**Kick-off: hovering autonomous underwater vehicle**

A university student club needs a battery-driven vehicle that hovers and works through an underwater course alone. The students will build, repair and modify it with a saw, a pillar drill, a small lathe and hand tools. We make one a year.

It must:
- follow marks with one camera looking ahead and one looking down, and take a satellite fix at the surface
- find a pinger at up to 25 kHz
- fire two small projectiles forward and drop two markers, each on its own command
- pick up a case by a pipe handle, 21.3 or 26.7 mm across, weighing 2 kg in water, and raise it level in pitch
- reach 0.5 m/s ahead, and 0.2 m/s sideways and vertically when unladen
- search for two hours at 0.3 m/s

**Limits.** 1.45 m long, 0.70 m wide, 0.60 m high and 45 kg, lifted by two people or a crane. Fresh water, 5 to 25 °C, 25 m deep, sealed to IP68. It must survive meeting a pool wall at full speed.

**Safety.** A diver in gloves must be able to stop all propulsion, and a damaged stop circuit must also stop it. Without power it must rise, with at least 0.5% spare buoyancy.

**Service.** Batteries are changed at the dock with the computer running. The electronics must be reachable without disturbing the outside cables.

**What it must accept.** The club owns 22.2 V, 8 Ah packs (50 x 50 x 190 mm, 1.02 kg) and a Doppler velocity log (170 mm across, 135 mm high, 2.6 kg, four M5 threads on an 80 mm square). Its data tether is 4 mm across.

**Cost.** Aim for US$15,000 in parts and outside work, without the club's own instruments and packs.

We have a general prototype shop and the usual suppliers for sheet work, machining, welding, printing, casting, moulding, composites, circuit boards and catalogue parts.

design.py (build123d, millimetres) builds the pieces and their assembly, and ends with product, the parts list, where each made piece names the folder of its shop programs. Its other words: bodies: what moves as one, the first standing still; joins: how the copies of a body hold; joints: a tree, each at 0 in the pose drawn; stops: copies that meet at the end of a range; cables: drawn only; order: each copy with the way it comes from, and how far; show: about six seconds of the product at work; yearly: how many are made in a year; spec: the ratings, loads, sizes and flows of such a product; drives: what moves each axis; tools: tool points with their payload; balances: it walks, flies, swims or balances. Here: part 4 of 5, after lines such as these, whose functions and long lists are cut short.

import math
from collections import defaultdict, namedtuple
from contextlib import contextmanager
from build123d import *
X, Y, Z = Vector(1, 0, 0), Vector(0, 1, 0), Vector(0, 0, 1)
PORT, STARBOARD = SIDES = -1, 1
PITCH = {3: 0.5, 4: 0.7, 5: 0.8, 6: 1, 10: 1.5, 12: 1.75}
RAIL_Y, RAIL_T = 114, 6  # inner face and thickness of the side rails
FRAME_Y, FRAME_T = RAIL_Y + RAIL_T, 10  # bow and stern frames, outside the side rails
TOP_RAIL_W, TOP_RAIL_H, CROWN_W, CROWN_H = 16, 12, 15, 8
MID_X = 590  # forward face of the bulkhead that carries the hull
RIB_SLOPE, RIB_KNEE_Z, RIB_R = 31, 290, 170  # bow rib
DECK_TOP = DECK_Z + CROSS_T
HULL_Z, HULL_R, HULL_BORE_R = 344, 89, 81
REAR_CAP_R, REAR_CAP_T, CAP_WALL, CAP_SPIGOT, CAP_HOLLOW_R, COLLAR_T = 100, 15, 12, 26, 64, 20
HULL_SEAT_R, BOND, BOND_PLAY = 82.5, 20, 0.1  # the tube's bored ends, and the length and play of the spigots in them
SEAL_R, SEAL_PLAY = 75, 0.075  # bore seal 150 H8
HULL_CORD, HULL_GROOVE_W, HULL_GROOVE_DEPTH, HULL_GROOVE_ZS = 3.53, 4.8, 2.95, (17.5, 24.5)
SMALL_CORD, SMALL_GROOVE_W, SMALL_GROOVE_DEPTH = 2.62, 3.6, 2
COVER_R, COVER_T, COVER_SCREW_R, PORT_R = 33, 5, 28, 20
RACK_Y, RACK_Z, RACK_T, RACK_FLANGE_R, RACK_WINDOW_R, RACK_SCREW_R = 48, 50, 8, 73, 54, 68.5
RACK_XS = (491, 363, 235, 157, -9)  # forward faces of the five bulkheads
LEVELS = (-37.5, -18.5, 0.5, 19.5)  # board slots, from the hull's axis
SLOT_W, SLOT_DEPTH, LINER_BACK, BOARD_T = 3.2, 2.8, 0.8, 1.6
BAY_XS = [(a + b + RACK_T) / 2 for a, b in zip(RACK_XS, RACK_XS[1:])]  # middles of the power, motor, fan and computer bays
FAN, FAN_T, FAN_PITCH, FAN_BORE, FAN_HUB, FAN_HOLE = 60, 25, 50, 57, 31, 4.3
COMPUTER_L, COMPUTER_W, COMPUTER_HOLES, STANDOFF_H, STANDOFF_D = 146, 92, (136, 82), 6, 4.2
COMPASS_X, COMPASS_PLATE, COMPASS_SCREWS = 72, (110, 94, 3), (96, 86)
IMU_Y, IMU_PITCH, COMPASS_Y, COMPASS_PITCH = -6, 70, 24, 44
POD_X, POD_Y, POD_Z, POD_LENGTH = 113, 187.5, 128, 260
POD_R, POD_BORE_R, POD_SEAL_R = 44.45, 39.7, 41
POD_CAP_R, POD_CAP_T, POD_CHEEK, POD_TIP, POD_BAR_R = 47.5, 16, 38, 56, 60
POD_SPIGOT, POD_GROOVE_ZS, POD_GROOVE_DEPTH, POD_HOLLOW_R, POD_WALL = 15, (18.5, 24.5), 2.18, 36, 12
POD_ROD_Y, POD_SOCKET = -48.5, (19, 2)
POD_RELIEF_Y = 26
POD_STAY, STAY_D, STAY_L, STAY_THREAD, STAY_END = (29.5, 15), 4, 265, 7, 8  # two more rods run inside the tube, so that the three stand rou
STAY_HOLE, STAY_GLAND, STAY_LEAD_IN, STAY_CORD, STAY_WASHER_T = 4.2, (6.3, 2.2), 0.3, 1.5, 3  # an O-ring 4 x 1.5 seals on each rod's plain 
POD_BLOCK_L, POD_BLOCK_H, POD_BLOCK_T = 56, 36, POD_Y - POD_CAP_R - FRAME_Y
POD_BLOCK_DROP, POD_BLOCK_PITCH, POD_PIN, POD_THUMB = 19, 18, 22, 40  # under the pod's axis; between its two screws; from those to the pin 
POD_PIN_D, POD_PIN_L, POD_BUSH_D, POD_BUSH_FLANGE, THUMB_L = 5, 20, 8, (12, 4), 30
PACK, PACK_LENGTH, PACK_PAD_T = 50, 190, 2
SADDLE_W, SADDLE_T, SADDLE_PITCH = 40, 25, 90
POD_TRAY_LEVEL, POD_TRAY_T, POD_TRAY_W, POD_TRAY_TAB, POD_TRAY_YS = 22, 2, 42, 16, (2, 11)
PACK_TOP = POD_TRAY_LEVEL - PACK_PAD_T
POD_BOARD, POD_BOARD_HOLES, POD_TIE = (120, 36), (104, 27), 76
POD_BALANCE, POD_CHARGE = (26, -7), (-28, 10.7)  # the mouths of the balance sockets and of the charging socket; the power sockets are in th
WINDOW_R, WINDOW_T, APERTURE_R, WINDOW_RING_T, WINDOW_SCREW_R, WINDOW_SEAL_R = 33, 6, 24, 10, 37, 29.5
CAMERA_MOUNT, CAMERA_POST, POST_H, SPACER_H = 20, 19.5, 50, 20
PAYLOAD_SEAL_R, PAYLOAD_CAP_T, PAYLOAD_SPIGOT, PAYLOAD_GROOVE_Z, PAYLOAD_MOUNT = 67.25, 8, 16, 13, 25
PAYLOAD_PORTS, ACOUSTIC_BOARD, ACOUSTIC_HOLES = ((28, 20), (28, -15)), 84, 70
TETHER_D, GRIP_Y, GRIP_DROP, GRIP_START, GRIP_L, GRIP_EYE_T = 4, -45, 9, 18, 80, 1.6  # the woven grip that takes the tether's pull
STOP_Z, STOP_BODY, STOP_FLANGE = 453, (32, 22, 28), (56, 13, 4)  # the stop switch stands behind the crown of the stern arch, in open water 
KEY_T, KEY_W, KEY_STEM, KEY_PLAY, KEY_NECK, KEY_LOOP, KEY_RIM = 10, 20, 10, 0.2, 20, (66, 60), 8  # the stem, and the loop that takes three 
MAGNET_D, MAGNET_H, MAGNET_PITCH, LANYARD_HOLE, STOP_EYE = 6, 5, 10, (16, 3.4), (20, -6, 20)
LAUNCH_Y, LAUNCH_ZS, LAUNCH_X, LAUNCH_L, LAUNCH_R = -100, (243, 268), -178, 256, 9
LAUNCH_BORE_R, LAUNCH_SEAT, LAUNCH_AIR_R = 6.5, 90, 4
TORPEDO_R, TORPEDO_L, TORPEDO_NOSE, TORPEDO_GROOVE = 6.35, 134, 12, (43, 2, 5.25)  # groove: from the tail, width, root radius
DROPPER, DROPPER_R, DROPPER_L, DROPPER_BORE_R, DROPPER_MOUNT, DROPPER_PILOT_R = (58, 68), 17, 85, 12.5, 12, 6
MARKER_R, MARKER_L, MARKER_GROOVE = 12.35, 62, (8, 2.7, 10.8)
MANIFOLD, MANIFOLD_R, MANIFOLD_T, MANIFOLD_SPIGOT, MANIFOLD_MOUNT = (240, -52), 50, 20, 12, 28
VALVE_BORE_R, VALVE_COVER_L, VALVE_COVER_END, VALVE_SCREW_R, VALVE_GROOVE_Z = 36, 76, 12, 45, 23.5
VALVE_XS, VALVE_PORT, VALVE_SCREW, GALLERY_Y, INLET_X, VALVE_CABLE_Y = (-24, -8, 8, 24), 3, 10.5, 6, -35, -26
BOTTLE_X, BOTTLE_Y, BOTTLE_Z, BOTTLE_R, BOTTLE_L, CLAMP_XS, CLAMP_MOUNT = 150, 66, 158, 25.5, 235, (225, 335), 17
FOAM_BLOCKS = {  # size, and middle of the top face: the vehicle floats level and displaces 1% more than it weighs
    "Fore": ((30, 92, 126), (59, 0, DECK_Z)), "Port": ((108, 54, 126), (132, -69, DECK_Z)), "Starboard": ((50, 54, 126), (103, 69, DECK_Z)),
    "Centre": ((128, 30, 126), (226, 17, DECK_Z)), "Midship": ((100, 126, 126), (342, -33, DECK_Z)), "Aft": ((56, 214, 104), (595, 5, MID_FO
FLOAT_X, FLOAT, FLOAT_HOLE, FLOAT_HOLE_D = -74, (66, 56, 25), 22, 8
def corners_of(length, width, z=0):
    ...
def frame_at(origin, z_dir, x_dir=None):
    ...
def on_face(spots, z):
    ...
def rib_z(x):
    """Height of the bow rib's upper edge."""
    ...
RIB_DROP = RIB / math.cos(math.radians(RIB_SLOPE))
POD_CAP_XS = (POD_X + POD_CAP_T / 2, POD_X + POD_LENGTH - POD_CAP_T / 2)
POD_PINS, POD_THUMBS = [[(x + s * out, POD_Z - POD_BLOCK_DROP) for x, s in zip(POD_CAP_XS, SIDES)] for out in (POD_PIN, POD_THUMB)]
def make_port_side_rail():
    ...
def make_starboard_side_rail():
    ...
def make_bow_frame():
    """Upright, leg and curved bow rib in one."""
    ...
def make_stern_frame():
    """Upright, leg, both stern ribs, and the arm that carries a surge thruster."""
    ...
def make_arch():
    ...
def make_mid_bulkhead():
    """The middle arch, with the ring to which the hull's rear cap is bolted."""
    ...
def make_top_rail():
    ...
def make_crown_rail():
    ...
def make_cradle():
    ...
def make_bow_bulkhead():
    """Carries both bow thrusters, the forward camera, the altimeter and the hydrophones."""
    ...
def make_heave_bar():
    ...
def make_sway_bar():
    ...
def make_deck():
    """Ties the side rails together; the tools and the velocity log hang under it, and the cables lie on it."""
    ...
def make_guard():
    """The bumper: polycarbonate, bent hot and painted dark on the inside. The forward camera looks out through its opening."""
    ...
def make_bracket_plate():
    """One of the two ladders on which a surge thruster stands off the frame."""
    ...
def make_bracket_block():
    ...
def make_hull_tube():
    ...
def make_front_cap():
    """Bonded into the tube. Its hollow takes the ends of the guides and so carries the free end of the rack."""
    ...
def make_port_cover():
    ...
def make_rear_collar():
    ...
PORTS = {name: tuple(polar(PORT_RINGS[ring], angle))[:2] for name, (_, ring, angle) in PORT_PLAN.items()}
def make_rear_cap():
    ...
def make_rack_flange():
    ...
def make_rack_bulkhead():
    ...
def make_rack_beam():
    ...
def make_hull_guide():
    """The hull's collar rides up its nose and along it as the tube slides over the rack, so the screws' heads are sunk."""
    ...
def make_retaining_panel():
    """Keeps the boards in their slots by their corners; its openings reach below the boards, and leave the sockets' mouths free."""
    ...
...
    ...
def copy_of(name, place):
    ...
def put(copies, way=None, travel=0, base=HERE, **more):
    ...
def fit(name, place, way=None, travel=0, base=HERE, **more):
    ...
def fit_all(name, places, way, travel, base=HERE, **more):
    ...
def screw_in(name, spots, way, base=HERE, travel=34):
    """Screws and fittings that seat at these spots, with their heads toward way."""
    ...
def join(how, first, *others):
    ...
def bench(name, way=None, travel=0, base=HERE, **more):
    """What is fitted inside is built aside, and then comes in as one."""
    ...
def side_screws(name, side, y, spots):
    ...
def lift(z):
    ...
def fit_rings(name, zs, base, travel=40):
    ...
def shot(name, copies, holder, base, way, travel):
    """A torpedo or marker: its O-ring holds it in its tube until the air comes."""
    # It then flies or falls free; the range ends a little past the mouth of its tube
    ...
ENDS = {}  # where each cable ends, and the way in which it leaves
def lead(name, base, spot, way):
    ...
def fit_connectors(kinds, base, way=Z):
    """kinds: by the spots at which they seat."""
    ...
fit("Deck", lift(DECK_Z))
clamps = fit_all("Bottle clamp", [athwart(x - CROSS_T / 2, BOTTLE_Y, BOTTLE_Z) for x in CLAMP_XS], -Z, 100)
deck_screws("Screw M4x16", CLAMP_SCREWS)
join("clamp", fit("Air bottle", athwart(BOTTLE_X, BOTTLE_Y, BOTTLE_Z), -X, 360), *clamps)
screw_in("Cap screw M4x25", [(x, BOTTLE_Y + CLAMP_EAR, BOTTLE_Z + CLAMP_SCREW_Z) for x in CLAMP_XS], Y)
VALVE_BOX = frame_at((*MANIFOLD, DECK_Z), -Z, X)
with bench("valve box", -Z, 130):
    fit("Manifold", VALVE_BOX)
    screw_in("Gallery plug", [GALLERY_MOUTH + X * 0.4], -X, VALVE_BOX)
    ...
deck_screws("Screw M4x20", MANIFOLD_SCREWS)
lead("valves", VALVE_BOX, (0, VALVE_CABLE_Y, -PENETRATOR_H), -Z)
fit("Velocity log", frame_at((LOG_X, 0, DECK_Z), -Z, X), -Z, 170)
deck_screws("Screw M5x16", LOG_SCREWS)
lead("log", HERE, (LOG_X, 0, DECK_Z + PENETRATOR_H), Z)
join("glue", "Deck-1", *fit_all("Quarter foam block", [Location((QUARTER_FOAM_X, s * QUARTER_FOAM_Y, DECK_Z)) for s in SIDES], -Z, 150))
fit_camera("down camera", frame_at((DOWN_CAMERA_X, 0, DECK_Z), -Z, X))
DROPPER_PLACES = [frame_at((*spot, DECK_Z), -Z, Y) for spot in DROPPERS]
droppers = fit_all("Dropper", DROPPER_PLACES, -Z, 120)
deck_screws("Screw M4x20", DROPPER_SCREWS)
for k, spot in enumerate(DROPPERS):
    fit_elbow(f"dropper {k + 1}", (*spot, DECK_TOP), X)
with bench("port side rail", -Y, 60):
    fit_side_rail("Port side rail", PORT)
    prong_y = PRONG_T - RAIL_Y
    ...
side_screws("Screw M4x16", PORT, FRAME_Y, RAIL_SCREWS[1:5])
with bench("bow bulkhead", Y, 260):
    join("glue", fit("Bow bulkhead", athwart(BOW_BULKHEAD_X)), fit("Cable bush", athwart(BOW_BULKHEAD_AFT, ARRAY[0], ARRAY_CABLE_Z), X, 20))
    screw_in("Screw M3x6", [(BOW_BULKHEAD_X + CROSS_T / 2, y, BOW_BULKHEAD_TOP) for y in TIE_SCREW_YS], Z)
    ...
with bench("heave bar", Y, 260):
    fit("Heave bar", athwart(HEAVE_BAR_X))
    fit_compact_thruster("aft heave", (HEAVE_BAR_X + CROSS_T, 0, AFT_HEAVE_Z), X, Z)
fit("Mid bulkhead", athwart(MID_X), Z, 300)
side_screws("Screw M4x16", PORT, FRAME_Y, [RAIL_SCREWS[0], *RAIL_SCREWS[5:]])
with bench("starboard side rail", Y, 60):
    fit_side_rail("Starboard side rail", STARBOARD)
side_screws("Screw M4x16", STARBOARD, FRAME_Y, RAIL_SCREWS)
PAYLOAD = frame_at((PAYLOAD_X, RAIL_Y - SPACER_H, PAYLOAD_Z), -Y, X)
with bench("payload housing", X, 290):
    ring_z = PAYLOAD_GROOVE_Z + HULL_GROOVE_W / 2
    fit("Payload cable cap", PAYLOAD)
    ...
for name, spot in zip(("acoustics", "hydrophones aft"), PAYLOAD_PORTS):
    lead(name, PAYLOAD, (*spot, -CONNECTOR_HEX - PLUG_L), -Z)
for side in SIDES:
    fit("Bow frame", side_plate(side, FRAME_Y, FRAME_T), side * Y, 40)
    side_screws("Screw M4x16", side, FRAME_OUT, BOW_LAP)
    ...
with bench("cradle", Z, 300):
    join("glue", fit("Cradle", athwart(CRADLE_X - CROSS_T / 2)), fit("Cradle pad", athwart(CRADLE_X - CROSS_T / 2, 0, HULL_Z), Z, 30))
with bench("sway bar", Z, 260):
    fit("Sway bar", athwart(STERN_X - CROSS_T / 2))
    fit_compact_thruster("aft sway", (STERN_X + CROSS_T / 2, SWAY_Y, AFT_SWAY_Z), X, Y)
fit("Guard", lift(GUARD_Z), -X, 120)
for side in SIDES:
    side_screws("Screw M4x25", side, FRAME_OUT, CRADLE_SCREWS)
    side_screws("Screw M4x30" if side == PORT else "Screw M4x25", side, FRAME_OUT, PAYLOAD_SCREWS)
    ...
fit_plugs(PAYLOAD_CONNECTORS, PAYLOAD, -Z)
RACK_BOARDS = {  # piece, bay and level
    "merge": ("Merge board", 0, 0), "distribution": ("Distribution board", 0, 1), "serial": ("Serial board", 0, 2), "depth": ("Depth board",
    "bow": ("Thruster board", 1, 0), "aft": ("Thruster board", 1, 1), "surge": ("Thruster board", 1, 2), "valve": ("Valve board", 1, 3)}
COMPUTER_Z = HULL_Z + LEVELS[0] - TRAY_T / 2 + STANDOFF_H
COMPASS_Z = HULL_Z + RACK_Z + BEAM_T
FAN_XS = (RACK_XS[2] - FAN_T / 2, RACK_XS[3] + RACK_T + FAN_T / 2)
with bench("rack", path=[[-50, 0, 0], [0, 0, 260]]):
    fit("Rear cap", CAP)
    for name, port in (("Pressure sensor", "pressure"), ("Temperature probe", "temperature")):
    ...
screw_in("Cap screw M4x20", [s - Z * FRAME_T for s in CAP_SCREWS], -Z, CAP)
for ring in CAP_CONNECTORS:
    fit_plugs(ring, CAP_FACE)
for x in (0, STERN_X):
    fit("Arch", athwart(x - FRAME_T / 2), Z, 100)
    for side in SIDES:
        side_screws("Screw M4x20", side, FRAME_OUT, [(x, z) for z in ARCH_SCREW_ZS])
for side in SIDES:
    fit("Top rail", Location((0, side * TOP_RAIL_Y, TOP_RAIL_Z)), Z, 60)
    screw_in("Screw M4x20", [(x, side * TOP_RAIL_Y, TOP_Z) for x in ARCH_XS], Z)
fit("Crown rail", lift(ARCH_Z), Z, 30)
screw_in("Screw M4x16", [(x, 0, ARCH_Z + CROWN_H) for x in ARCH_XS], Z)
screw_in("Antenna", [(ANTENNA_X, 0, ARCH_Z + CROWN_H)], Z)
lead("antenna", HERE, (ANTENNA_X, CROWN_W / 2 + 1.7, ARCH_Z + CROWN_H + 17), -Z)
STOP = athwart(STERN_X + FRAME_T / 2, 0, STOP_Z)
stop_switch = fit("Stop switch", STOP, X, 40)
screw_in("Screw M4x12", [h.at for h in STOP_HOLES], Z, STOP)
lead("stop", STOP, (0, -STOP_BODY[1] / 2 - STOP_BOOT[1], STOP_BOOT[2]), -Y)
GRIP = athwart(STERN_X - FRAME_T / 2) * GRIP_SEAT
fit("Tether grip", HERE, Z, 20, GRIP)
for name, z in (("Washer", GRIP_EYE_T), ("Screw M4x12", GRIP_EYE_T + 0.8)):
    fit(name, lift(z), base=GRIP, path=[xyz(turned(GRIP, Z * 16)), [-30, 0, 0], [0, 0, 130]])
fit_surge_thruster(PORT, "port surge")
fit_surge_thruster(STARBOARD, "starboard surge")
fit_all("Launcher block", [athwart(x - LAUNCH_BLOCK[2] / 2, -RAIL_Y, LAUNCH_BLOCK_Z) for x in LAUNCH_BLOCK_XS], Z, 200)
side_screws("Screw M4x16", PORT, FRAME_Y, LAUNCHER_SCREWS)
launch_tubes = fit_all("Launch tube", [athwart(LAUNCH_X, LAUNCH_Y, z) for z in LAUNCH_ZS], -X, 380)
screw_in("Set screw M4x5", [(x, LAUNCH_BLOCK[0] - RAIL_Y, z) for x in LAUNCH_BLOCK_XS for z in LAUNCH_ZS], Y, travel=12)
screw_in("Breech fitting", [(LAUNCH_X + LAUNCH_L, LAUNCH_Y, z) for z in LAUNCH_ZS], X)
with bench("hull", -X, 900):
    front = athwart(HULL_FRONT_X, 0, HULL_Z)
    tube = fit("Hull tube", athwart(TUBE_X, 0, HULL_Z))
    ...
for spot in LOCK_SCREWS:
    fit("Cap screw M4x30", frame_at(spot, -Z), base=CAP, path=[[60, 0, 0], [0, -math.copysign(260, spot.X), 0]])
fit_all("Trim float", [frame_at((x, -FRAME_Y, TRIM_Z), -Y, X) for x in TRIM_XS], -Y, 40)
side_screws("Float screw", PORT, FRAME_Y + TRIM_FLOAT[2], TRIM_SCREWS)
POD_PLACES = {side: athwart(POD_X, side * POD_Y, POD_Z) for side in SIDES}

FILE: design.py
for side, name in zip(SIDES, ("port pod", "starboard pod")):
    pod = POD_PLACES[side]
    rear, tray = pod * frame_at((0, 0, POD_LENGTH), -Z, -X), pod * frame_at((0, POD_TRAY_LEVEL, POD_LENGTH - POD_WALL), Y, -Z)
    ring_zs = [z + SMALL_GROOVE_W / 2 for z in POD_GROOVE_ZS]
    with bench(name, side * Y, 60):
        fit("Pod rear cap", rear)
        fit_rings("Pod O-ring", ring_zs, rear)
        screw_in("Relief valve", [(0, POD_RELIEF_Y, 0)], -Z, rear)
        fit_connectors({(s * POD_SOCKET[0], POD_SOCKET[1], POD_LENGTH): kind for s, kind in ((side, "Power"), (-side, "Charge"))}, pod)  # power outboard
        with bench(f"{name} tray", -X, 40):
            shelf = fit("Pod tray", tray)
            spots = [c + X * POD_TRAY_MIDDLE for c in corners_of(*POD_BOARD_HOLES)]
            join("press", shelf, *fit_all("Clinch standoff", [Location(s) for s in spots], -Z, 12, tray))
            join("glue", shelf, fit("Pack pad", Location((POD_TRAY_MIDDLE, 0, -PACK_PAD_T)), -Z, 20, tray))
            fit("Pod board", Location((POD_TRAY_MIDDLE, 0, STANDOFF_H)), Z, 20, tray)
            screw_in("Screw M3x6", [s + Z * (STANDOFF_H + BOARD_T) for s in spots], Z, tray)
        screw_in("Screw M3x8", [(0, y, POD_WALL + POD_TRAY_T) for y in POD_TRAY_YS], Z, rear)
        pack = fit("Battery pack", Location((0, PACK_TOP - PACK / 2, (POD_LENGTH - PACK_LENGTH) / 2)), -Y, 60, pod)
        for tie in put([copy_of("Pack tie", pod * lift(POD_LENGTH / 2 + s * POD_TIE)) for s in SIDES], in_place="tied"):
            join("tie", tie, pack, shelf)
        join("glue", pack, *fit_all("Pack saddle", [lift((POD_LENGTH + s * SADDLE_PITCH - SADDLE_T) / 2) for s in SIDES], -Y, 30, pod))
        fit("Pod tube", lift(POD_CAP_T), -Z, 240, pod)
        with bench(f"{name} lid", -X, STAY_L + 10):
            fit("Pod front cap", pod)
            fit_rings("Pod O-ring", ring_zs, pod)
            rods = screw_in("Inner tie rod", on_face(POD_STAYS, POD_WALL - STAY_THREAD + STAY_L), Z, pod)
            for rod, sheath in zip(rods, screw_in("Rod sleeve", on_face(POD_STAYS, POD_WALL), Z, pod, STAY_L)):
                join("glue", rod, sheath)
        screw_in("Rod O-ring", on_face(POD_STAYS, POD_LENGTH - STAY_GLAND[1] / 2), Z, pod)
        screw_in("Rod washer", on_face(POD_STAYS, POD_LENGTH), Z, pod)
        screw_in("Lock nut M4", on_face(POD_STAYS, POD_LENGTH + STAY_WASHER_T), Z, pod)
        screw_in("Tie rod", [(0, POD_ROD_Y, POD_LENGTH - POD_CAP_T + 9 - POD_ROD_L)], -Z, pod, POD_ROD_L)
        screw_in("Washer", [(0, POD_ROD_Y, 0)], -Z, pod)
        screw_in("Lock nut M4", [(0, POD_ROD_Y, -0.8)], -Z, pod)
        for x, out in zip(POD_CAP_XS, (-X, X)):
            block = frame_at((x, side * (POD_Y - POD_CAP_R), POD_Z - POD_BLOCK_DROP), -side * Y, out)
            fit("Pod block", block, -side * Y, 30)
            screw_in("Countersunk screw M4x30", [h.at for h in POD_BLOCK_HOLES[:2]], Z, block)
    side_screws("Thumb screw", side, FRAME_Y + POD_BLOCK_T, POD_THUMBS)
    power, charge = [pod * Location((s * POD_SOCKET[0], POD_SOCKET[1], POD_LENGTH + CONNECTOR_HEX)) for s in (side, -side)]
    put([copy_of("Pod plug", power), copy_of("Pod plug sleeve", power)], X, 40)
    fit("Dummy plug", charge, X, 40)
    lead(name, power, (0, 0, POD_PLUG_L), Z)

# The floats, the loads of the tools, and the stop key
for name, (_, top) in FOAM_BLOCKS.items():
    join("glue", "Mid bulkhead-1" if name == "Aft" else "Deck-1", fit(f"{name} foam block", Location(top), -Z, 210))
RIB_WAY = Vector(math.cos(math.radians(RIB_SLOPE)), 0, math.sin(math.radians(RIB_SLOPE)))
for k, side in enumerate(SIDES):
    seat = Vector(FLOAT_X, side * (FRAME_Y + FRAME_T / 2), rib_z(FLOAT_X) - RIB_DROP)
    foam = fit("Bow float", frame_at(seat + Y * (FLOAT[2] / 2), -Y, RIB_WAY), side * Y, 40)
    join("tie", fit("Float tie", frame_at(seat, RIB_WAY, Y), in_place="tied"), foam, f"Bow frame-{k + 1}")
for k, z in enumerate(LAUNCH_ZS):
    tail = frame_at((LAUNCH_X + LAUNCH_SEAT, LAUNCH_Y, z), -X)
    with bench(f"torpedo {k + 1}", -X, 160):
        body, nose = fit("Torpedo", tail), fit("Torpedo nose", lift(TORPEDO_L), Z, 20, tail)
        ring = fit("Torpedo O-ring", lift(TORPEDO_GROOVE[0] + TORPEDO_GROOVE[1] / 2), -Z, 20, tail)
    join("press", body, nose)
    shot(f"torpedo {k + 1}", [body, nose, ring], launch_tubes[k], tail, -X, 160)
for k, place in enumerate(DROPPER_PLACES):
    tail = place * lift(DROPPER_L - MARKER_L)
    with bench(f"marker {k + 1}", -Z, 70):
        body, ring = fit("Marker", tail), fit("Marker O-ring", lift(MARKER_GROOVE[0] + MARKER_GROOVE[1] / 2), -Z, 20, tail)
    shot(f"marker {k + 1}", [body, ring], droppers[k], tail, -Z, 110)
KEY = STOP * frame_at((0, -KEY_T / 2, STOP_BODY[2] - KEY_STEM), Y, -X)
with bench("stop key", X, 30):
    key, magnets = fit("Stop key", KEY), fit_all("Key magnet", [frame_at(spot, Y) for spot in KEY_MAGNETS], -Y, 10, KEY)
join("glue", key, *magnets)
BODIES["stop key"] = [key, *magnets]
# The key pulls right out; the range ends a little past the mouth of its socket
JOINTS.append({"name": "stop key", "type": "slide", "on": "frame", "moves": "stop key", "at": xyz((KEY * lift(KEY_T / 2)).position), "axis": [1, 0, 0], "range": [0, 3 * KEY_STEM], "comes_out": True, "holds_by": [magnets[0], stop_switch]})
STOPS.append({"joint": "stop key", "at": 0, "between": [key, stop_switch]})

# ==== Cables and hoses

# The power leads are drawn core by core. Any other cable of several cores is one line, and the ties that bundle the cables on the deck are left out
CABLES = []
BLACK_LEAD, GREY_LEAD, RED_LEAD, YELLOW_LEAD, BLUE_LEAD = "black rubber", "#838582 plastic", "#b8322a plastic", "#d6c95a plastic", "#2f5fb0 plastic"
# Fine-stranded copper in a thin wall, for 150 degrees: 6 mm2 behind the 50 A fuses, 2.5 mm2 behind 20 A, 1 mm2 behind 10 A or less.
# A pod's cable outside, 11 across, holds two cores of 6 mm2; a motor's lead in the hull, 4 across, two of 1 mm2
POD_CORE, FEED_CORE, SMALL_CORE = 4.3, 3, 2
XT60_PITCH, XT30_PITCH, POD_CONTACT = 7.2, 5, 2.3  # the last: from the axis of a power connector
POLES = (("+", 1, RED_LEAD), ("-", -1, BLACK_LEAD))


def cable(d, finish, *corners, ease=5, onto="frame"):
    """Runs from corner to corner, and takes each as widely as its neighbours leave room for, from ease diameters before it at most."""
    spots = [Vector(c) for c in corners]
    ways = [(b - a).normalized() for a, b in zip(spots, spots[1:])]
    turns = [0, *[math.tan(math.radians(a.get_angle(b)) / 2) for a, b in zip(ways, ways[1:])], 0]
    room = [(b - a).length / max(turns[k] + turns[k + 1], 0.01) for k, (a, b) in enumerate(zip(spots, spots[1:]))]
    through = [(spots[0], ways[0])]
    for k in range(1, len(ways)):
        reach = min(room[k - 1] * turns[k], room[k] * turns[k], ease * d)
        through += [(spots[k] - ways[k - 1] * reach, ways[k - 1]), (spots[k] + ways[k] * reach, ways[k])]
    through.append((spots[-1], ways[-1]))
    apart = [p for k, p in enumerate(through) if k == 0 or (p[0] - through[k - 1][0]).length > 0.05]
    CABLES.append({"d": d, "finish": finish, "through": [[onto if k == len(apart) else "frame", xyz(spot), xyz(way)] for k, (spot, way) in enumerate(apart, 1)]})


def leaving(name, length):
    spot, way = ENDS[name]
    return [spot, spot + way * length]


def to_plug(name, turn_x):
    y, z = PORTS[name]
    return [(turn_x, y, HULL_Z + z), (MID_X + CONNECTOR_HEX + PLUG_L, y, HULL_Z + z)]


# Outside, to the plugs on the rear cap: diameter, straight length at the unit, corners, and where it turns in to its plug
OUTSIDE = {
    "port surge": (7, 104, [], 686),
    "starboard surge": (7, 92, [], 654),
    "aft sway": (7, 24, [(880, -62, 306), (760, -77, 312), (716, -84, 330)], 676),
    "bow sway": (7, 26, [(-229, -60, 224), (0, -52, 224), (110, -44, 226), (330, -50, 224), (480, -62, 234), (580, -66, 238), (667, -55, 266)], 660),
    "aft heave": (7, 22, [(739, 30, 71), (701, 56, 117), (675, 78, 257)], 660),
    "bow heave": (7, 54, [(25, 30, 130), (25, 40, 226), (110, 50, 226), (330, 65, 227), (480, 71, 254), (580, 72, 252), (664, 63, 269)], 663),
    "forward camera": (6, 130, [(11, -40, 233), (110, -36, 233), (330, -42, 232), (480, -70, 243), (580, -76, 249), (668, -60, 286)], 665),
    "down camera": (6, 19, [(200, 22, 238), (330, 49, 234), (480, 70, 245), (580, 75, 242), (689, 65, 269)], 661),
    "altimeter": (6, 118, [(11, 44, 235), (110, 44, 234), (330, 54, 228), (480, 68, 234), (580, 70, 236), (676, 60, 264)], 657),
    "log": (6, 21, [(560, 44, 229), (600, 50, 233), (664, 34, 268)], 659),
    "valves": (6, 20, [(330, -34, 232), (480, -53, 226), (580, -56, 232), (661, -52, 277)], 660),
    "port pod": (11, 50, [(601, -183, 90), (684, -150, 92), (710, -84, 139), (704, -72, 270)], 680),
    "starboard pod": (11, 50, [(589, 184, 123), (665, 152, 127), (705, 86, 130), (699, 84, 271)], 662),
    "acoustics": (5, 16, [(760, 158, 172), (720, 95, 199), (706, 66, 247)], 651),
    "stop": (5, 24, [(745, 17, 329), (711, 6, 290)], 671),
    "antenna": (3, 42, [], 675),
}
for name, (d, straight, corners, turn_x) in OUTSIDE.items():
    cable(d, BLACK_LEAD, *leaving(name, straight), *corners, *to_plug(name, turn_x))
HELD = (GRIP * lift(GRIP_DROP)).position
cable(TETHER_D, YELLOW_LEAD, (1160, HELD.Y, 417), (1000, HELD.Y, 417), *[HELD + X * x for x in (GRIP_START + GRIP_L + 30, GRIP_START + GRIP_L, 0, -26)],
      (748, -50, 366), (730, 0, 372), *to_plug("tether", 680), ease=24)  # it runs on to the shore, and hangs slack between its grip and its plug
cable(5, GREY_LEAD, *leaving("hydrophones", 74), (-62, -52, 80), (0, -78, 92), (24, -84, 150), (24, -84, 222), (130, -118, 220), (300, -118, 228), (470, -122, 238), (560, -142, 214),
      (640, -146, 160), (676, -136, 128), (718, -100, 142), (718, -50, 106), (718, 130, 106), (770, 168, 115), *reversed(leaving("hydrophones aft", 22)))

# The stop key's lanyard is knotted through the key and through the eye on the switch; the knots are left out
LANYARD_ENDS = (STOP * Location((STOP_EYE[0], STOP_EYE[1] + 2, STOP_EYE[2]))).position, (KEY * Location((0, LANYARD_HOLE[0], KEY_T))).position
cable(2, RED_LEAD, LANYARD_ENDS[0], *[(end.X, end.Y, STOP_Z - 50) for end in LANYARD_ENDS], LANYARD_ENDS[1], ease=10, onto="stop key")

# Air: from the regulator to the manifold, and from its four valves to the droppers and the launch tubes
HOSE_Z = DECK_TOP + 6
OUTLET = Vector(BOTTLE_X + BOTTLE_OUTLET[0], BOTTLE_Y, BOTTLE_Z + BOTTLE_OUTLET[1])
BREECH_X = LAUNCH_X + LAUNCH_L + 18
cable(4, BLACK_LEAD, OUTLET, (OUTLET.X, OUTLET.Y, HOSE_Z), *reversed(leaving("air in", 60)))
cable(4, BLACK_LEAD, *leaving("air 1", 5), (MANIFOLD[0] + VALVE_XS[0], -87, HOSE_Z), (140, -84, HOSE_Z), *reversed(leaving("dropper 1", 30)), ease=3.5)
for name, straight, z in (("air 2", 27, LAUNCH_ZS[0]), ("air 3", 36, LAUNCH_ZS[1])):
    cable(4, BLACK_LEAD, *leaving(name, straight), (BREECH_X + 30, LAUNCH_Y, z), (BREECH_X, LAUNCH_Y, z))
cable(4, BLACK_LEAD, *leaving("air 4", 20), (296, -83, HOSE_Z), (296, 86, HOSE_Z), (135, 86, HOSE_Z), *reversed(leaving("dropper 2", 30)))

# In the hull the wires run in lanes between the retaining panels and the wire covers; y is counted outward and z from the axis
# The plugs at the boards are left out, and each wire runs straight for its plug's length; the USB lead's plug is angled
CAP_INSIDE, SOCKET_Z, LANE_END, PLUG_OUT = MID_X - CAP_WALL, 4, 26, 11
PROUD_PLUGS = ("distribution: in", "distribution: computer", "serial: computer")  # the others end at their board's edge


def at_socket(socket, loop_y, shift=0):
    """The socket's contacts, the end of its plug, and the corner in front of that; shift: aft of the socket's middle."""
    board, name = socket.split(": ")
    piece, bay, level = RACK_BOARDS[board]
    x, mouth = socket_place(piece, name)
    ys = abs(mouth) - 6, RACK_Y + PLUG_OUT * (socket in PROUD_PLUGS), loop_y
    return [Vector(BAY_XS[bay] + x + shift, math.copysign(y, mouth), HULL_Z + LEVELS[level] + SOCKET_Z) for y in ys]


def in_lane(start_x, end_x, side, lane):
    return [(x, side * lane[0], HULL_Z + lane[1]) for x in (start_x, end_x)] if start_x - end_x > 20 else []


def beside(side, corners):
    return [(x, side * y, HULL_Z + z) for x, y, z in corners]


def from_cap(port, turn_x, rise=0):
    y, z = PORTS[port]
    return [(x, y, HULL_Z + z + rise) for x in (CAP_INSIDE, turn_x)]


# From a connector in the rear cap to a socket: diameter, colour, where it turns outward, its lane, and the y of its last bend
TO_BOARDS = {
    ("stop", "merge: stop"): (2.5, YELLOW_LEAD, 574, (57, -27), 55),
    ("bow sway", "bow: port motor"): (4, BLACK_LEAD, 536, (57, -24), 63),
    ("bow heave", "bow: starboard motor"): (4, BLACK_LEAD, 524, (62, -11), 61),
    ("aft sway", "aft: port motor"): (4, BLACK_LEAD, 533, (64, -10), 61),
    ("aft heave", "aft: starboard motor"): (4, BLACK_LEAD, 530, (62, -6), 61),
    ("port surge", "surge: port motor"): (4, BLACK_LEAD, 537, (65, 16), 61),
    ("starboard surge", "surge: starboard motor"): (4, BLACK_LEAD, 548, (65, 20), 61),
    ("valves", "valve: valves"): (3, BLUE_LEAD, 538, (60, 24), 56),
    ("log", "serial: log"): (3, GREY_LEAD, 557, (55, -1), 58),
    ("altimeter", "serial: altimeter"): (3, GREY_LEAD, 544, (58, 7), 57),
    ("acoustics", "serial: acoustics"): (3, GREY_LEAD, 565, (55, 0), 58),
    ("antenna", "serial: antenna"): (2.5, YELLOW_LEAD, 542, (63, 12), 54),
    ("pressure", "depth: pressure"): (2.5, BLUE_LEAD, 568, (55, 23), 56),
    ("temperature", "depth: temperature"): (2.5, BLUE_LEAD, 548, (52, 24), 57),
}
for (port, socket), (d, finish, turn_x, lane, loop_y) in TO_BOARDS.items():
    end, mouth, front = at_socket(socket, loop_y)
    side, start_x = math.copysign(1, end.Y), RACK_XS[0] + 14
    cable(d, finish, *from_cap(port, turn_x), *(in_lane(start_x, end.X + LANE_END, side, lane) or [(start_x, side * lane[0], HULL_Z + lane[1])]), front, mouth, end)

# A pod's two cores, by the contact of the socket that they end in (1 is aft): corners, and the y of the last bend
POD_LEADS = {1: ([(521, 55, -25), (496, 61, -28)], 61), -1: ([(509, 60, -20), (490, 62, -24)], 60)}
for side, port in zip(SIDES, ("port pod", "starboard pod")):
    for _, s, finish in POLES:
        aft = s * side
        corners, loop_y = POD_LEADS[aft]
        cable(POD_CORE, finish, *from_cap(port, CAP_INSIDE - 4, -aft * POD_CONTACT), *beside(side, corners), *reversed(at_socket(f"merge: {port}", loop_y, aft * XT60_PITCH / 2)))

# The feeds from board to board, aft one first: the size of the cores, and for the red and the black one the y of its first bend, its corners and the y of its last bend
FEEDS = {
    ("merge: motors 1", "surge: power"): (FEED_CORE, (56, [(401, 66, -17), (364, 69, -6)], 56), (62, [(394, 60, -8), (329, 62, -4)], 59)),
    ("merge: motors 2", "aft: power"): (FEED_CORE, (56, [(380, 62, -27), (330, 65, -16)], 54), (55, [(406, 62, -24), (313, 59, -18)], 54)),
    ("merge: motors 3", "bow: power"): (FEED_CORE, (58, [(377, 56, -31), (339, 56, -37)], 58), (60, [(345, 59, -36), (312, 61, -32)], 52)),
    ("distribution: in", "merge: hotel"): (SMALL_CORE, (68, [(464, 63, -25)], 54), (62, [(468, 69, -17)], 56)),
}
for (first, second), (d, *ways) in FEEDS.items():
    for (_, s, finish), (first_y, corners, last_y) in zip(POLES, ways):
        start, end = at_socket(first, first_y, -s * XT30_PITCH / 2), at_socket(second, last_y, s * XT30_PITCH / 2)
        cable(d, finish, *start, *beside(math.copysign(1, end[0].Y), corners), *reversed(end))

# The other links, aft one first: diameter, colour, lane, and the y of its first and last bend
LINKS = {
    ("merge: valves", "valve: power"): (2.5, RED_LEAD, (62, -4), 56),
    ("distribution: rails", "serial: rails"): (3, YELLOW_LEAD, (58, -12), 58),
    ("serial: bus", "merge: bus in"): (2.5, YELLOW_LEAD, (57, 0), 56),
    ("merge: bus out", "bow: bus in"): (2.5, YELLOW_LEAD, (55, -36), 56),
    ("aft: bus in", "bow: bus out"): (2.5, YELLOW_LEAD, (57, 0), 56),
    ("surge: bus in", "aft: bus out"): (2.5, YELLOW_LEAD, (57, 0), 56),
    ("valve: bus", "surge: bus out"): (2.5, YELLOW_LEAD, (57, 0), 56),
}
for (first, second), (d, finish, lane, loop_y) in LINKS.items():
    start, end = at_socket(first, loop_y), at_socket(second, loop_y)
    cable(d, finish, *start, *in_lane(start[0].X - LANE_END, end[0].X + LANE_END, math.copysign(1, end[0].Y), lane), *reversed(end))
for finish, shift, loop_y in ((RED_LEAD, 3.75, 61), (YELLOW_LEAD, 0, 58), (BLACK_LEAD, -3.75, 55)):  # the depth board's feed, bus pair and return
    cable(2, finish, *at_socket("serial: depth", loop_y, shift), *reversed(at_socket("depth: bus", loop_y, shift)))
for name, x, lane in (("aft fan", FAN_XS[0], (55, -5)), ("forward fan", FAN_XS[1], (55, -8))):
    start = at_socket(f"distribution: {name}", lane[0])
    cable(2, RED_LEAD, *start, *in_lane(start[0].X - 12, x + 20, PORT, lane), (x, -lane[0], HULL_Z + lane[1]), (x, -FAN / 2, HULL_Z + lane[1]))


def computer_socket(column, row, z):
    """Straight down from the height z into one of the computer's eight sockets."""
    x, y = BAY_XS[3] + COMPUTER_SOCKET_X + (column - 0.5) * COMPUTER_SOCKET_PITCH[0], (row - 1.5) * COMPUTER_SOCKET_PITCH[1]
    return [(x, y, z), (x, y, COMPUTER_Z + BOARD_T + COMPUTER_SOCKET_H)]


WIREWAY_Z = HULL_Z + 39  # through the slots in the bulkheads
for port, finish, row in (("tether", BLUE_LEAD, 1), ("forward camera", YELLOW_LEAD, 2), ("down camera", GREY_LEAD, 3)):
    drop = computer_socket(1, row, WIREWAY_Z)
    cable(3.5, finish, *from_cap(port, 556), (RACK_XS[0] + 26, drop[0][1], WIREWAY_Z), *drop)
# The computer's feed and its USB lead: socket, contact, diameter, colour, the y of the first bend, a corner, where it turns inward, and the computer's socket
for socket, s, d, finish, loop_y, corner, (y, z), spot in (("distribution: computer", 1, SMALL_CORE, RED_LEAD, 67, (292, 69, -7), (50, -10), (0, 3)),
                                                           ("distribution: computer", -1, SMALL_CORE, BLACK_LEAD, 65, (206, 67, -8), (48, -7), (0, 3)),
                                                           ("serial: computer", 0, 3, YELLOW_LEAD, 69, (220, 61, -5), (54, -6), (1, 0))):
    start, drop = at_socket(socket, loop_y, s * XT30_PITCH / 2), [Vector(c) - X * 1.5 * s for c in computer_socket(*spot, HULL_Z + z)]
    cable(d, finish, *start, *beside(math.copysign(1, start[0].Y), [corner, (drop[0].X, y, z)]), *drop)
cable(2.5, GREY_LEAD, (COMPASS_X + IMU[0] / 2, -15, COMPASS_Z - 14), *computer_socket(0, 1, COMPASS_Z - 14))
cable(2, YELLOW_LEAD, (COMPASS_X, COMPASS_Y - COMPASS[1] / 2, COMPASS_Z + 8), (COMPASS_X, 0, COMPASS_Z + 8), *computer_socket(0, 2, COMPASS_Z + 8))

# In the pods: the pack's leads to its board, and the board's to the power connector, which is outboard, and to the charging connector.
# Places are to starboard of the pod's axis, above it, and aft of its front face
POD_BOARD_TOP, POD_MIDDLE = POD_TRAY_LEVEL + STANDOFF_H + BOARD_T, POD_LENGTH / 2
POWER_Y, CHARGE_Y, TAPS_Y = POD_BOARD_TOP + 4.2, POD_BOARD_TOP + 2.6, POD_BOARD_TOP + 2.5  # the middles of the sockets
POD_WIRES = {  # diameter, colour, place in the board's socket, connector (1 is outboard), and place in that
    **{f"power {pole}": (POD_CORE, finish, (s * XT60_PITCH / 2, POWER_Y, POD_MIDDLE + POD_BOARD[0] / 2 - 8), 1, (s * POD_CONTACT, 0)) for pole, s, finish in POLES},
    **{f"charge {pole}": (SMALL_CORE, finish, (-POD_CHARGE[1] - s * XT30_PITCH / 2, CHARGE_Y, POD_MIDDLE - POD_CHARGE[0] - 8), -1, (-s * 1.3, 2)) for pole, s, finish in POLES},
    "taps": (3, GREY_LEAD, (-POD_BALANCE[1], TAPS_Y, POD_MIDDLE + POD_BALANCE[0] - 6), -1, (0, -2))}  # seven cell taps and the thermistor's pair
POD_WAYS = {  # where each first bends, its corners, and where it turns in to its connector
    STARBOARD: {"power +": (204, [(19, 32, 220), (24, 22, 230)], 239), "power -": (205, [(13, 30, 225), (20, 24, 231)], 238),
                "charge +": (170, [(-14, 33, 180), (-16, 32, 200), (-23, 26, 226)], 240), "charge -": (170, [(-12, 33, 180), (-12, 32, 200), (-19, 27, 228)], 244),
                "taps": (163, [(18, 34, 186), (10, 29, 200), (-13, 27, 232)], 239)},
    PORT: {"power +": (206, [(-8, 34, 220), (-15, 25, 231)], 238), "power -": (206, [(-13, 36, 220), (-22, 22, 232)], 238),
           "charge +": (170, [(-14, 36, 180), (-11, 29, 200), (13, 27, 229)], 241), "charge -": (171, [(-17, 32, 180), (-15, 32, 201), (14, 29, 227)], 240),
           "taps": (161, [(9, 33, 167), (14, 34, 201), (25, 27, 223)], 241)}}
for side, pod in POD_PLACES.items():
    def in_pod(*spots):
        return [(pod * Location(spot)).position for spot in spots]

    pack_z, fore = POD_MIDDLE - PACK_LENGTH / 2, POD_MIDDLE - POD_BOARD[0] / 2
    for _, s, finish in POLES:
        x = s * XT60_PITCH / 2
        cable(POD_CORE, finish, *in_pod((x, 0, pack_z), (x, 0, pack_z - 13), (x, 31, pack_z - 13), (x, 31, pack_z + 8), (x, POWER_Y, fore - 14), (x, POWER_Y, fore + 8)))
    cable(3, GREY_LEAD, *in_pod((11, 0, pack_z), (11, 0, pack_z - 10), (11, 28, pack_z - 10), (17, 33, 55), (16, 33, 83),
                                *[(-POD_BALANCE[1], TAPS_Y, POD_MIDDLE - POD_BALANCE[0] + z) for z in (-4, 6)]))
    for name, (d, finish, start, outboard, (u, v)) in POD_WIRES.items():
        (first_z, corners, last_z), end = POD_WAYS[side][name], (side * outboard * POD_SOCKET[0] + u, POD_SOCKET[1] + v)
        cable(d, finish, *in_pod(start, (*start[:2], first_z), *corners, (*end, last_z), (*end, POD_LENGTH - POD_WALL)))

# In the camera housings, the valve box and the payload housing
for name in ("forward camera", "down camera"):
    cable(4, GREY_LEAD, *ENDS[f"{name} inside"])
for x in VALVE_XS:
    for s, finish in zip(SIDES, (RED_LEAD, BLACK_LEAD)):
        root_x, root_y, end_x = x / 10, VALVE_CABLE_Y + 0.8 * s, x + 2 * s
        cable(1.4, finish, *[(VALVE_BOX * Location(spot)).position for spot in (
            (root_x, root_y, PENETRATOR_THREAD), (root_x, root_y, MANIFOLD_L + 8), (end_x, -18, MANIFOLD_L + 30), (end_x, -7, MANIFOLD_L + 30))])
for x, middle in PAYLOAD_PORTS:
    edge, top = ACOUSTIC_BOARD / 2, PAYLOAD_CAP_L + POST_H + BOARD_T + 3
    for y, finish in ((middle - 2.2, RED_LEAD), (middle, GREY_LEAD), (middle + 2.2, BLACK_LEAD)):
        cable(2, finish, *[(PAYLOAD * Location(s)).position for s in ((x, y, CAP_WALL), (x, y, top - 42), (edge + 12, y, top - 20), (edge + 12, y, top), (edge - 6, y, top))])

# ==== What each piece is

BLACK, RED, BARE = "#17181a anodised aluminium", "#a8202c anodised aluminium", "aluminium"
ALUMINIUM, SHEET_ALUMINIUM, ACETAL = "aluminium 6061-T6", "aluminium 5052-H32", "acetal (POM)"
MADE = (
    (ALUMINIUM, BLACK, ("Port side rail", "Starboard side rail", "Bow frame", "Stern frame", "Arch", "Mid bulkhead", "Top rail", "Crown rail", "Cradle", "Deck", "Bow bulkhead", "Heave bar",
                        "Sway bar", "Bracket plate", "Bracket block", "Pod block", "Camera housing", "Hydrophone block", "Payload tube", "Prong", "Launch tube", "Launcher block", "Bottle clamp",
                        "Rack flange", "Rack bulkhead", "Manifold", "Dropper", "Window ring")),
    (ALUMINIUM, RED, ("Front cap", "Port cover", "Rear collar", "Rear cap", "Pod front cap", "Pod rear cap", "Marker")),
    (ALUMINIUM, "#c9a23c anodised aluminium", ("Torpedo nose",)),
    (ALUMINIUM, "#e02a1c anodised aluminium", ("Stop key",)),
    (ALUMINIUM, BARE, ("Rack beam",)),
    (SHEET_ALUMINIUM, BARE, ("Computer tray", "Compass plate", "Pod tray")),
    ("acrylic", "clear", ("Hull tube", "Pod tube", "Camera window", "Hull guide", "Retaining panel", "Latch")),
    ("PC", "#1b1416 paint", ("Guard",)),
    ("PC", "clear", ("Wire cover",)),
    (ACETAL, "black plastic", ("Payload blank cap", "Payload cable cap", "Valve cover", "Torpedo")),
    ("rubber EPDM", "black rubber", ("Pack pad",)),
    ("foam", "white foam", ("Bow float",)),  # floats and blocks are rigid closed-cell PET of 100 kg/m3, which keeps its volume at 30 m
    ("foam", "#1f6fb4 foam", ("Trim float",)),
    ("foam", "#1a1b1d foam", ("Pack saddle", "Quarter foam block", *[f"{name} foam block" for name in FOAM_BLOCKS])),
    ("FR4", "green", ("Merge board", "Distribution board", "Serial board", "Depth board", "Thruster board", "Valve board", "Pod board", "Acoustics board")),
    ("stainless steel 316", "#85898e steel", ("Inner tie rod",)),
)
# The vehicle works in fresh water, for hours at a time, and is then rinsed and dried: it has no anodes.
# Screws and fittings in aluminium are set with medium threadlocker, or with barrier paste if they come out; both keep the water out of the thread and are no join of this list
SCREWS = {"Screw": ("ISO7380", ((3, 6), (3, 8), (3, 10), (4, 12), (4, 14), (4, 16), (4, 20), (4, 25), (4, 30), (5, 16))),
          "Cap screw": ("ISO4762", ((3, 16), (3, 20), (3, 30), (4, 16), (4, 20), (4, 25), (4, 30), (5, 25))),
          "Countersunk screw": ("ISO10642", ((4, 30),)),
          "Set screw": ("ISO4026", ((4, 5),))}

O_RINGS = {  # free bore, cord, and the diameter onto which it is stretched
    "Hull O-ring": (142.47, HULL_CORD, 2 * (SEAL_R - HULL_GROOVE_DEPTH)),  # AS568-255
    "Bond O-ring": (158.42, SMALL_CORD, 2 * (HULL_SEAT_R - SMALL_GROOVE_DEPTH)),  # AS568-164
    "Payload O-ring": (126.59, HULL_CORD, 2 * (PAYLOAD_SEAL_R - HULL_GROOVE_DEPTH)),  # AS568-250
    "Pod O-ring": (75.87, SMALL_CORD, 2 * (POD_SEAL_R - POD_GROOVE_DEPTH)),  # AS568-151
    "Manifold O-ring": (67.95, SMALL_CORD, 2 * (VALVE_BORE_R - SMALL_GROOVE_DEPTH)),  # AS568-147
    "Window O-ring": (55.25, SMALL_CORD, 2 * WINDOW_SEAL_R - SMALL_GROOVE_W),  # AS568-139
    "Cover O-ring": (34.59, SMALL_CORD, 2 * (PORT_R - SMALL_GROOVE_DEPTH)),  # AS568-126
    "Marker O-ring": (21, 2, 2 * MARKER_GROOVE[2]),
    "Torpedo O-ring": (10, 1.5, 2 * TORPEDO_GROOVE[2]),
    "Rod O-ring": (STAY_D, STAY_CORD, STAY_D)}
STAINLESS = {"material": "stainless steel 316", "finish": "#85898e steel"}
COMPACT = "ducted underwater thruster with brushed DC motor, 19 V 80 W, 76 mm propeller, 22 N"
SURGE = "ducted underwater thruster with brushed DC motor, 24 V 110 W, 100 mm propeller, 40 N"
COMPUTER = "single-board computer, 2.0 GHz dual core, 2 GB, with heat sink and flash drive, 12 V 30 W"
FAN_UNIT = "axial fan 60 x 60 x 25 with brushless DC motor, 12 V 1.8 W, 38 m3/h"
POD_PLUG = "keyed wet-mating power plug with locking sleeve, 2 contacts, 30 V 50 A"


def bought(what, material, finish, grams, *threads):
    return {"bought": what, "material": material, "finish": finish, "grams": grams, **({"threads": list(threads)} if threads else {})}


def thread(male, d, start, end, pitch=None):
    return {"male": male, "d": d, "pitch": pitch or PITCH[d], "from": [0, 0, start], "to": [0, 0, end]}


def threads_in(holes):
    return [{"male": False, "d": h.tap, "pitch": PITCH[h.tap], "from": xyz(h.at), "to": xyz(h.at + h.along * h.tap_depth)} for h in holes]


def contacts_of(kind):
    amps = {"Power": 50, "Motor": 10, "Charge": 5}.get(kind, 3)
    return f"{CONNECTOR_KINDS[kind][0]} contacts, 30 V {amps} A"


def sleeve_thread(kind):
    return thread(False, CONNECTOR_KINDS[kind][1], 0, CONNECTOR_BARREL, 1)


PIECES = {
    **{name: {"folder": name.lower().replace(" ", "_"), "material": material, "finish": finish} for material, finish, names in MADE for name in names},
    **{f"{kind} M{d}x{length}": {"bought": f"{norm} M{d}x{length}", **STAINLESS} for kind, (norm, sizes) in SCREWS.items() for d, length in sizes},
    **{name: {"bought": f"ORING {bore}x{cord}", "material": "rubber NBR", "finish": "black rubber"} for name, (bore, cord, _) in O_RINGS.items()},
    **{name: {"bought": what, **STAINLESS} for name, what in (("Washer", "ISO7089 M4"), ("Lock nut M3", "ISO10511 M3"), ("Lock nut M4", "ISO10511 M4"), ("Gallery plug", "ISO4026 M10x10"),
                                                              ("Tie rod", f"ROD M4x{POD_ROD_L}"), ("Clinch standoff", f"STANDOFF M3x{STANDOFF_H}"), ("Pod pin", f"ISO2338 {POD_PIN_D}x{POD_PIN_L}"))},
    "Float screw": {"bought": "ISO7380 M4x20", **STAINLESS, "finish": "blackened steel"},
    "Key magnet": {"bought": f"MAGNET {MAGNET_D}x{MAGNET_H}"},  # epoxy-coated against the water
    "Thruster housing": bought(COMPACT, "aluminium and glass-filled nylon", "black plastic", 253, *threads_in(FOOT_HOLES)),
    "Duct screw": bought(COMPACT, *STAINLESS.values(), 0.5),
    "Gland nut": bought(COMPACT, "brass", "brass", 5),
    "Thruster stator": bought(COMPACT, "steel and ferrite", "dark grey steel", 185),
    "Thruster armature": bought(COMPACT, "copper and steel on a stainless shaft", "copper", 210),
    "Thruster bearing": bought(COMPACT, "stainless steel 420", "stainless steel", 8),
    "Thruster seal": bought(COMPACT, "rubber NBR", "black rubber", 1),
    "Thruster propeller": bought(COMPACT, "glass-filled nylon", "black plastic", 22),
    "Propeller nut": bought(COMPACT, "brass", "brass", 16),
    "Surge housing": bought(SURGE, "aluminium and glass-filled nylon", "black plastic", 320, *threads_in(SURGE_FOOT_HOLES)),
    "Surge nose": bought(SURGE, "aluminium", "#d8d8d8 aluminium", 110),
    "Surge stator": bought(SURGE, "steel and ferrite", "dark grey steel", 240),
    "Surge armature": bought(SURGE, "copper and steel on a stainless shaft", "copper", 290),
    "Surge bearing": bought(SURGE, "stainless steel 420", "stainless steel", 8),
    "Surge seal": bought(SURGE, "rubber NBR", "black rubber", 1),
    "Port surge propeller": bought(SURGE, "glass-filled nylon", "black plastic", 28),
    "Starboard surge propeller": bought(SURGE, "glass-filled nylon", "black plastic", 28),
    **{f"{kind} connector": bought(f"keyed wet-mating bulkhead connector M12 with face O-ring, {contacts_of(kind)}", "anodised aluminium and neoprene", "black plastic", barrel + 2,
                                   thread(True, 12, 0, -CAP_WALL), thread(True, barrel, CONNECTOR_HEX, CONNECTOR_HEX + CONNECTOR_BARREL, 1)) for kind, (_, barrel) in CONNECTOR_KINDS.items()},
    **{f"{kind} plug": bought(f"keyed wet-mating cable plug with locking sleeve, {contacts_of(kind)}", "acetal", "black plastic", 13 if kind == "Power" else 8, sleeve_thread(kind))
       for kind in CONNECTOR_KINDS if kind != "Charge"},
    "Dummy plug": bought("dummy plug for a wet-mating connector", "acetal", "black plastic", 16, sleeve_thread("Charge")),
    "Pod plug": bought(POD_PLUG, "acetal", "black plastic", 30, sleeve_thread("Power")),
    "Pod plug sleeve": bought(POD_PLUG, "acetal", "#e8452f plastic", 12),
    "Penetrator": bought("potted cable penetrator M10 with face O-ring", "aluminium", BLACK, 9, thread(True, 10, 0, -PENETRATOR_THREAD)),
    "Pressure sensor": bought("pressure sensor, 0 to 7 bar, M12 with O-ring, 12 V, 4 to 20 mA", *STAINLESS.values(), 45, thread(True, 12, 0, -CAP_WALL)),
    "Temperature probe": bought("water temperature probe, 10k thermistor, M12 with O-ring", *STAINLESS.values(), 24, thread(True, 12, 0, -CAP_WALL)),
    "Vent plug": bought("vent and vacuum test plug M10 with O-ring", *STAINLESS.values(), 14, thread(True, 10, 0, -10)),
    "Relief valve": bought("pressure relief valve M10 with O-ring, opens outward at 0.3 bar", "aluminium", BLACK, 7, thread(True, 10, 0, -POD_WALL)),
    "Breech fitting": bought("push-in pneumatic fitting M10 with O-ring, 4 mm tube, 10 bar", "brass", "brass", 20, thread(True, 10, 0, -10)),
    "Elbow": bought("push-in elbow M5, 4 mm tube, swivelling, 10 bar", "brass and PBT", "black plastic", 5.2, thread(True, 5, 0, -4)),
    "Valve": bought("miniature 2/2 solenoid valve with base seals, closed at rest, 10 bar, 24 V 2.5 W", "brass and PBT", "black plastic", 36),
    "Air bottle": bought("air bottle 0.21 L, 200 bar, with gauge, fill nipple, burst disc, 7 bar regulator, 8.5 bar safety valve and venting shut-off valve", "aluminium", "black paint", 600),
    "Velocity log": bought("Doppler velocity log, 1200 kHz, four beams, 24 V 8 W", "acetal", "black plastic", 2600, *threads_in(LOG_HOLES)),
    "Altimeter": bought("forward-facing acoustic altimeter, 675 kHz, 24 V 1.5 W", "acetal", "black plastic", 150, *threads_in(ALTIMETER_HOLES)),
    "Hydrophone": bought("miniature hydrophone, 1 Hz to 170 kHz", "ceramic in epoxy", "black plastic", 8),
    "Preamplifier": bought("potted four-channel hydrophone preamplifier, 12 V 0.3 W", "epoxy", "black plastic", 15),
    "Camera": bought("colour camera with wide-angle lens, USB or IEEE 1394, 5 V 2 W", "aluminium", "black paint", 75),
    "Antenna": bought("potted satellite positioning receiver and antenna, M6 stud, 5 V 0.3 W", "epoxy", "#d5dcd8 plastic", 10, thread(True, 6, 0, -CROWN_H)),
    "Stop switch": bought("potted magnetic stop switch with two reed contacts, both open without the key and each with 180 ohm in series, and steel keeper, 30 V 0.25 A", "aluminium", BLACK, 45),
    "Computer board": bought(COMPUTER, "FR4", "#1d6b3c plastic", 150),
    "Computer heat sink": bought(COMPUTER, "aluminium", BARE, 130),
    "Computer sockets": bought(COMPUTER, "steel", "nickel", 25),
    "Inertial unit": bought("inertial measurement unit, three gyros and accelerometers, 5 V 0.5 W", "ABS", "black plastic", 75),
    "Compass": bought("tilt-compensated electronic compass, 5 V 0.2 W", "ABS", "#27508f plastic", 10),
    "Fan frame": bought(FAN_UNIT, "PBT-GF30", "black plastic", 38),
    "Fan rotor": bought(FAN_UNIT, "PBT-GF30", "dark grey plastic", 26),
    "Battery pack": bought("lithium-polymer battery pack, 6 cells, 22.2 V 8 Ah, 80 A, with protection in its main leads, and a nine-core lead for its cell taps and its thermistor", "lithium polymer", "#c9cdd1 plastic", 1020),
    "Rod sleeve": bought(f"PVC insulating sleeving 4.1 x 5, 105 degrees, cut to {ROD_SLEEVE_L}", "PVC", "black plastic", 2),
    "Rod washer": bought(f"spacer washer 4.3 x 10 x {STAY_WASHER_T}, stainless", *STAINLESS.values(), 1.5),
    "Pack tie": bought("cable tie 4.8 x 250, nylon", "PA6", "black plastic", 2),
    "Float tie": bought("cable tie 4.8 x 200, nylon", "PA6", "black plastic", 1.4),
    "Cradle pad": bought("self-adhesive rubber strip 8 x 2", "rubber EPDM", "black rubber", 1.5),
    "Cable bush": bought("split rubber cable bush for a 10 mm hole, 6 mm bore", "rubber EPDM", "black rubber", 0.6),
    "Tether grip": bought("woven wire cable grip for 4 mm cable, offset eye M4, stainless, 1 kN", *STAINLESS.values(), 7),
    "Slot liner": bought("rubber U-channel 3.2 x 2.8 for 1.6 mm boards", "rubber EPDM", "black rubber", 0.6),
    "Shoulder screw": bought("shoulder screw 5 x 6, M4, stainless", *STAINLESS.values(), 3.4, thread(True, 4, -2, -8)),
    "Thumb screw": bought(f"knurled thumb screw M5 x {THUMB_L}, with collar and locking patch, stainless", *STAINLESS.values(), 18, thread(True, 5, 0, -THUMB_L)),
    "Pod bush": bought("knurled press-in threaded bush M5 with flange, for an 8 mm hole, stainless", *STAINLESS.values(), 4.3, thread(False, 5, 0.2 - RAIL_T, POD_BUSH_FLANGE[1])),
    "Housing standoff": bought(f"male-female hexagon standoff M4 x {SPACER_H} + 8, stainless", *STAINLESS.values(), 6.4, thread(True, 4, 0, -8), thread(False, 4, SPACER_H, SPACER_H - 11)),
    "Hexagon standoff": bought(f"male-female hexagon standoff M3 x {POST_H} + 6, brass", "brass", "nickel", 10, thread(True, 3, 0, -6), thread(False, 3, POST_H, POST_H - 8)),
}

PIECES["Pod rear cap"]["threads"] = threads_in(POD_REAR_CAP_HOLES[len(POD_CHEEK_HOLES):][:1])
PIECES["Pod front cap"]["threads"] = threads_in(POD_FRONT_CAP_HOLES[-len(POD_STAYS):])
PIECES["Inner tie rod"]["threads"] = [thread(True, STAY_D, 0, -STAY_END), thread(True, STAY_D, -STAY_L, STAY_END - STAY_L)]


def placed(name, piece):
    return [place * piece for place in PLACES[name]]


if __name__ == "__main__":
    assembly = Compound(children=[
        *placed("Port side rail", make_port_side_rail()),  # Port side rail
        *placed("Starboard side rail", make_starboard_side_rail()),  # Starboard side rail
        *placed("Bow frame", make_bow_frame()),  # Bow frame
        *placed("Stern frame", make_stern_frame()),  # Stern frame
        *placed("Arch", make_arch()),  # Arch
        *placed("Mid bulkhead", make_mid_bulkhead()),  # Mid bulkhead
        *placed("Top rail", make_top_rail()),  # Top rail
        *placed("Crown rail", make_crown_rail()),  # Crown rail
        *placed("Cradle", make_cradle()),  # Cradle
        *placed("Deck", make_deck()),  # Deck
        *placed("Bow bulkhead", make_bow_bulkhead()),  # Bow bulkhead
        *placed("Heave bar", make_heave_bar()),  # Heave bar
        *placed("Sway bar", make_sway_bar()),  # Sway bar
        *placed("Bracket plate", make_bracket_plate()),  # Bracket plate
        *placed("Bracket block", make_bracket_block()),  # Bracket block
        *placed("Pod block", make_pod_block()),  # Pod block
        *placed("Camera housing", make_camera_housing()),  # Camera housing
        *placed("Hydrophone block", make_hydrophone_block()),  # Hydrophone block
        *placed("Payload tube", make_payload_tube()),  # Payload tube
        *placed("Prong", make_prong()),  # Prong
        *placed("Launch tube", make_launch_tube()),  # Launch tube
        *placed("Launcher block", make_launcher_block()),  # Launcher block
        *placed("Bottle clamp", make_bottle_clamp()),  # Bottle clamp
        *placed("Rack flange", make_rack_flange()),  # Rack flange
        *placed("Rack bulkhead", make_rack_bulkhead()),  # Rack bulkhead
        *placed("Stop key", make_stop_key()),  # Stop key
        *placed("Manifold", make_manifold()),  # Manifold
        *placed("Dropper", make_dropper()),  # Dropper
        *placed("Front cap", make_front_cap()),  # Front cap
        *placed("Port cover", make_port_cover()),  # Port cover
        *placed("Rear collar", make_rear_collar()),  # Rear collar
        *placed("Rear cap", make_rear_cap()),  # Rear cap
        *placed("Pod front cap", make_pod_front_cap()),  # Pod front cap
        *placed("Pod rear cap", make_pod_rear_cap()),  # Pod rear cap
        *placed("Window ring", make_window_ring()),  # Window ring
        *placed("Marker", make_marker()),  # Marker
        *placed("Rack beam", make_rack_beam()),  # Rack beam
        *placed("Computer tray", make_computer_tray()),  # Computer tray
        *placed("Compass plate", make_compass_plate()),  # Compass plate
        *placed("Pod tray", make_pod_tray()),  # Pod tray
        *placed("Hull tube", make_hull_tube()),  # Hull tube
        *placed("Pod tube", make_pod_tube()),  # Pod tube
        *placed("Camera window", make_camera_window()),  # Camera window
        *placed("Hull guide", make_hull_guide()),  # Hull guide
        *placed("Retaining panel", make_retaining_panel()),  # Retaining panel
        *placed("Wire cover", make_wire_cover()),  # Wire cover
        *placed("Latch", make_latch()),  # Latch
        *placed("Guard", make_guard()),  # Guard
        *placed("Payload blank cap", make_payload_blank_cap()),  # Payload blank cap
        *placed("Payload cable cap", make_payload_cable_cap()),  # Payload cable cap
        *placed("Valve cover", make_valve_cover()),  # Valve cover
        *placed("Torpedo", make_torpedo()),  # Torpedo
        *placed("Torpedo nose", make_torpedo_nose()),  # Torpedo nose
        *placed("Pack pad", make_pack_pad()),  # Pack pad
        *placed("Bow float", make_bow_float()),  # Bow float
        *placed("Trim float", make_trim_float()),  # Trim float
        *placed("Pack saddle", make_pack_saddle()),  # Pack saddle
        *placed("Fore foam block", make_fore_foam_block()),  # Fore foam block
        *placed("Port foam block", make_port_foam_block()),  # Port foam block
        *placed("Starboard foam block", make_starboard_foam_block()),  # Starboard foam block
        *placed("Centre foam block", make_centre_foam_block()),  # Centre foam block
        *placed("Midship foam block", make_midship_foam_block()),  # Midship foam block
        *placed("Aft foam block", make_aft_foam_block()),  # Aft foam block
        *placed("Quarter foam block", make_quarter_foam_block()),  # Quarter foam block
        *placed("Merge board", make_merge_board()),  # Merge board
        *placed("Distribution board", make_distribution_board()),  # Distribution board
        *placed("Serial board", make_serial_board()),  # Serial board
        *placed("Depth board", make_depth_board()),  # Depth board
        *placed("Thruster board", make_thruster_board()),  # Thruster board
        *placed("Valve board", make_valve_board()),  # Valve board
        *placed("Pod board", make_pod_board()),  # Pod board
        *placed("Acoustics board", make_acoustics_board()),  # Acoustics board
        *placed("Screw M3x6", make_button_screw(3, 6)),  # Screw M3x6
        *placed("Screw M3x8", make_button_screw(3, 8)),  # Screw M3x8
        *placed("Screw M3x10", make_button_screw(3, 10)),  # Screw M3x10
        *placed("Screw M4x12", make_button_screw(4, 12)),  # Screw M4x12
        *placed("Screw M4x14", make_button_screw(4, 14)),  # Screw M4x14
        *placed("Screw M4x16", make_button_screw(4, 16)),  # Screw M4x16
        *placed("Screw M4x20", make_button_screw(4, 20)),  # Screw M4x20
        *placed("Screw M4x25", make_button_screw(4, 25)),  # Screw M4x25
        *placed("Screw M4x30", make_button_screw(4, 30)),  # Screw M4x30
        *placed("Screw M5x16", make_button_screw(5, 16)),  # Screw M5x16
        *placed("Cap screw M3x16", make_cap_screw(3, 16)),  # Cap screw M3x16
        *placed("Cap screw M3x20", make_cap_screw(3, 20)),  # Cap screw M3x20
        *placed("Cap screw M3x30", make_cap_screw(3, 30)),  # Cap screw M3x30
        *placed("Cap screw M4x16", make_cap_screw(4, 16)),  # Cap screw M4x16
        *placed("Cap screw M4x20", make_cap_screw(4, 20)),  # Cap screw M4x20
        *placed("Cap screw M4x25", make_cap_screw(4, 25)),  # Cap screw M4x25
        *placed("Cap screw M4x30", make_cap_screw(4, 30)),  # Cap screw M4x30
        *placed("Cap screw M5x25", make_cap_screw(5, 25)),  # Cap screw M5x25
        *placed("Countersunk screw M4x30", make_countersunk_screw(4, 30)),  # Countersunk screw M4x30
        *placed("Set screw M4x5", make_set_screw(4, 5)),  # Set screw M4x5
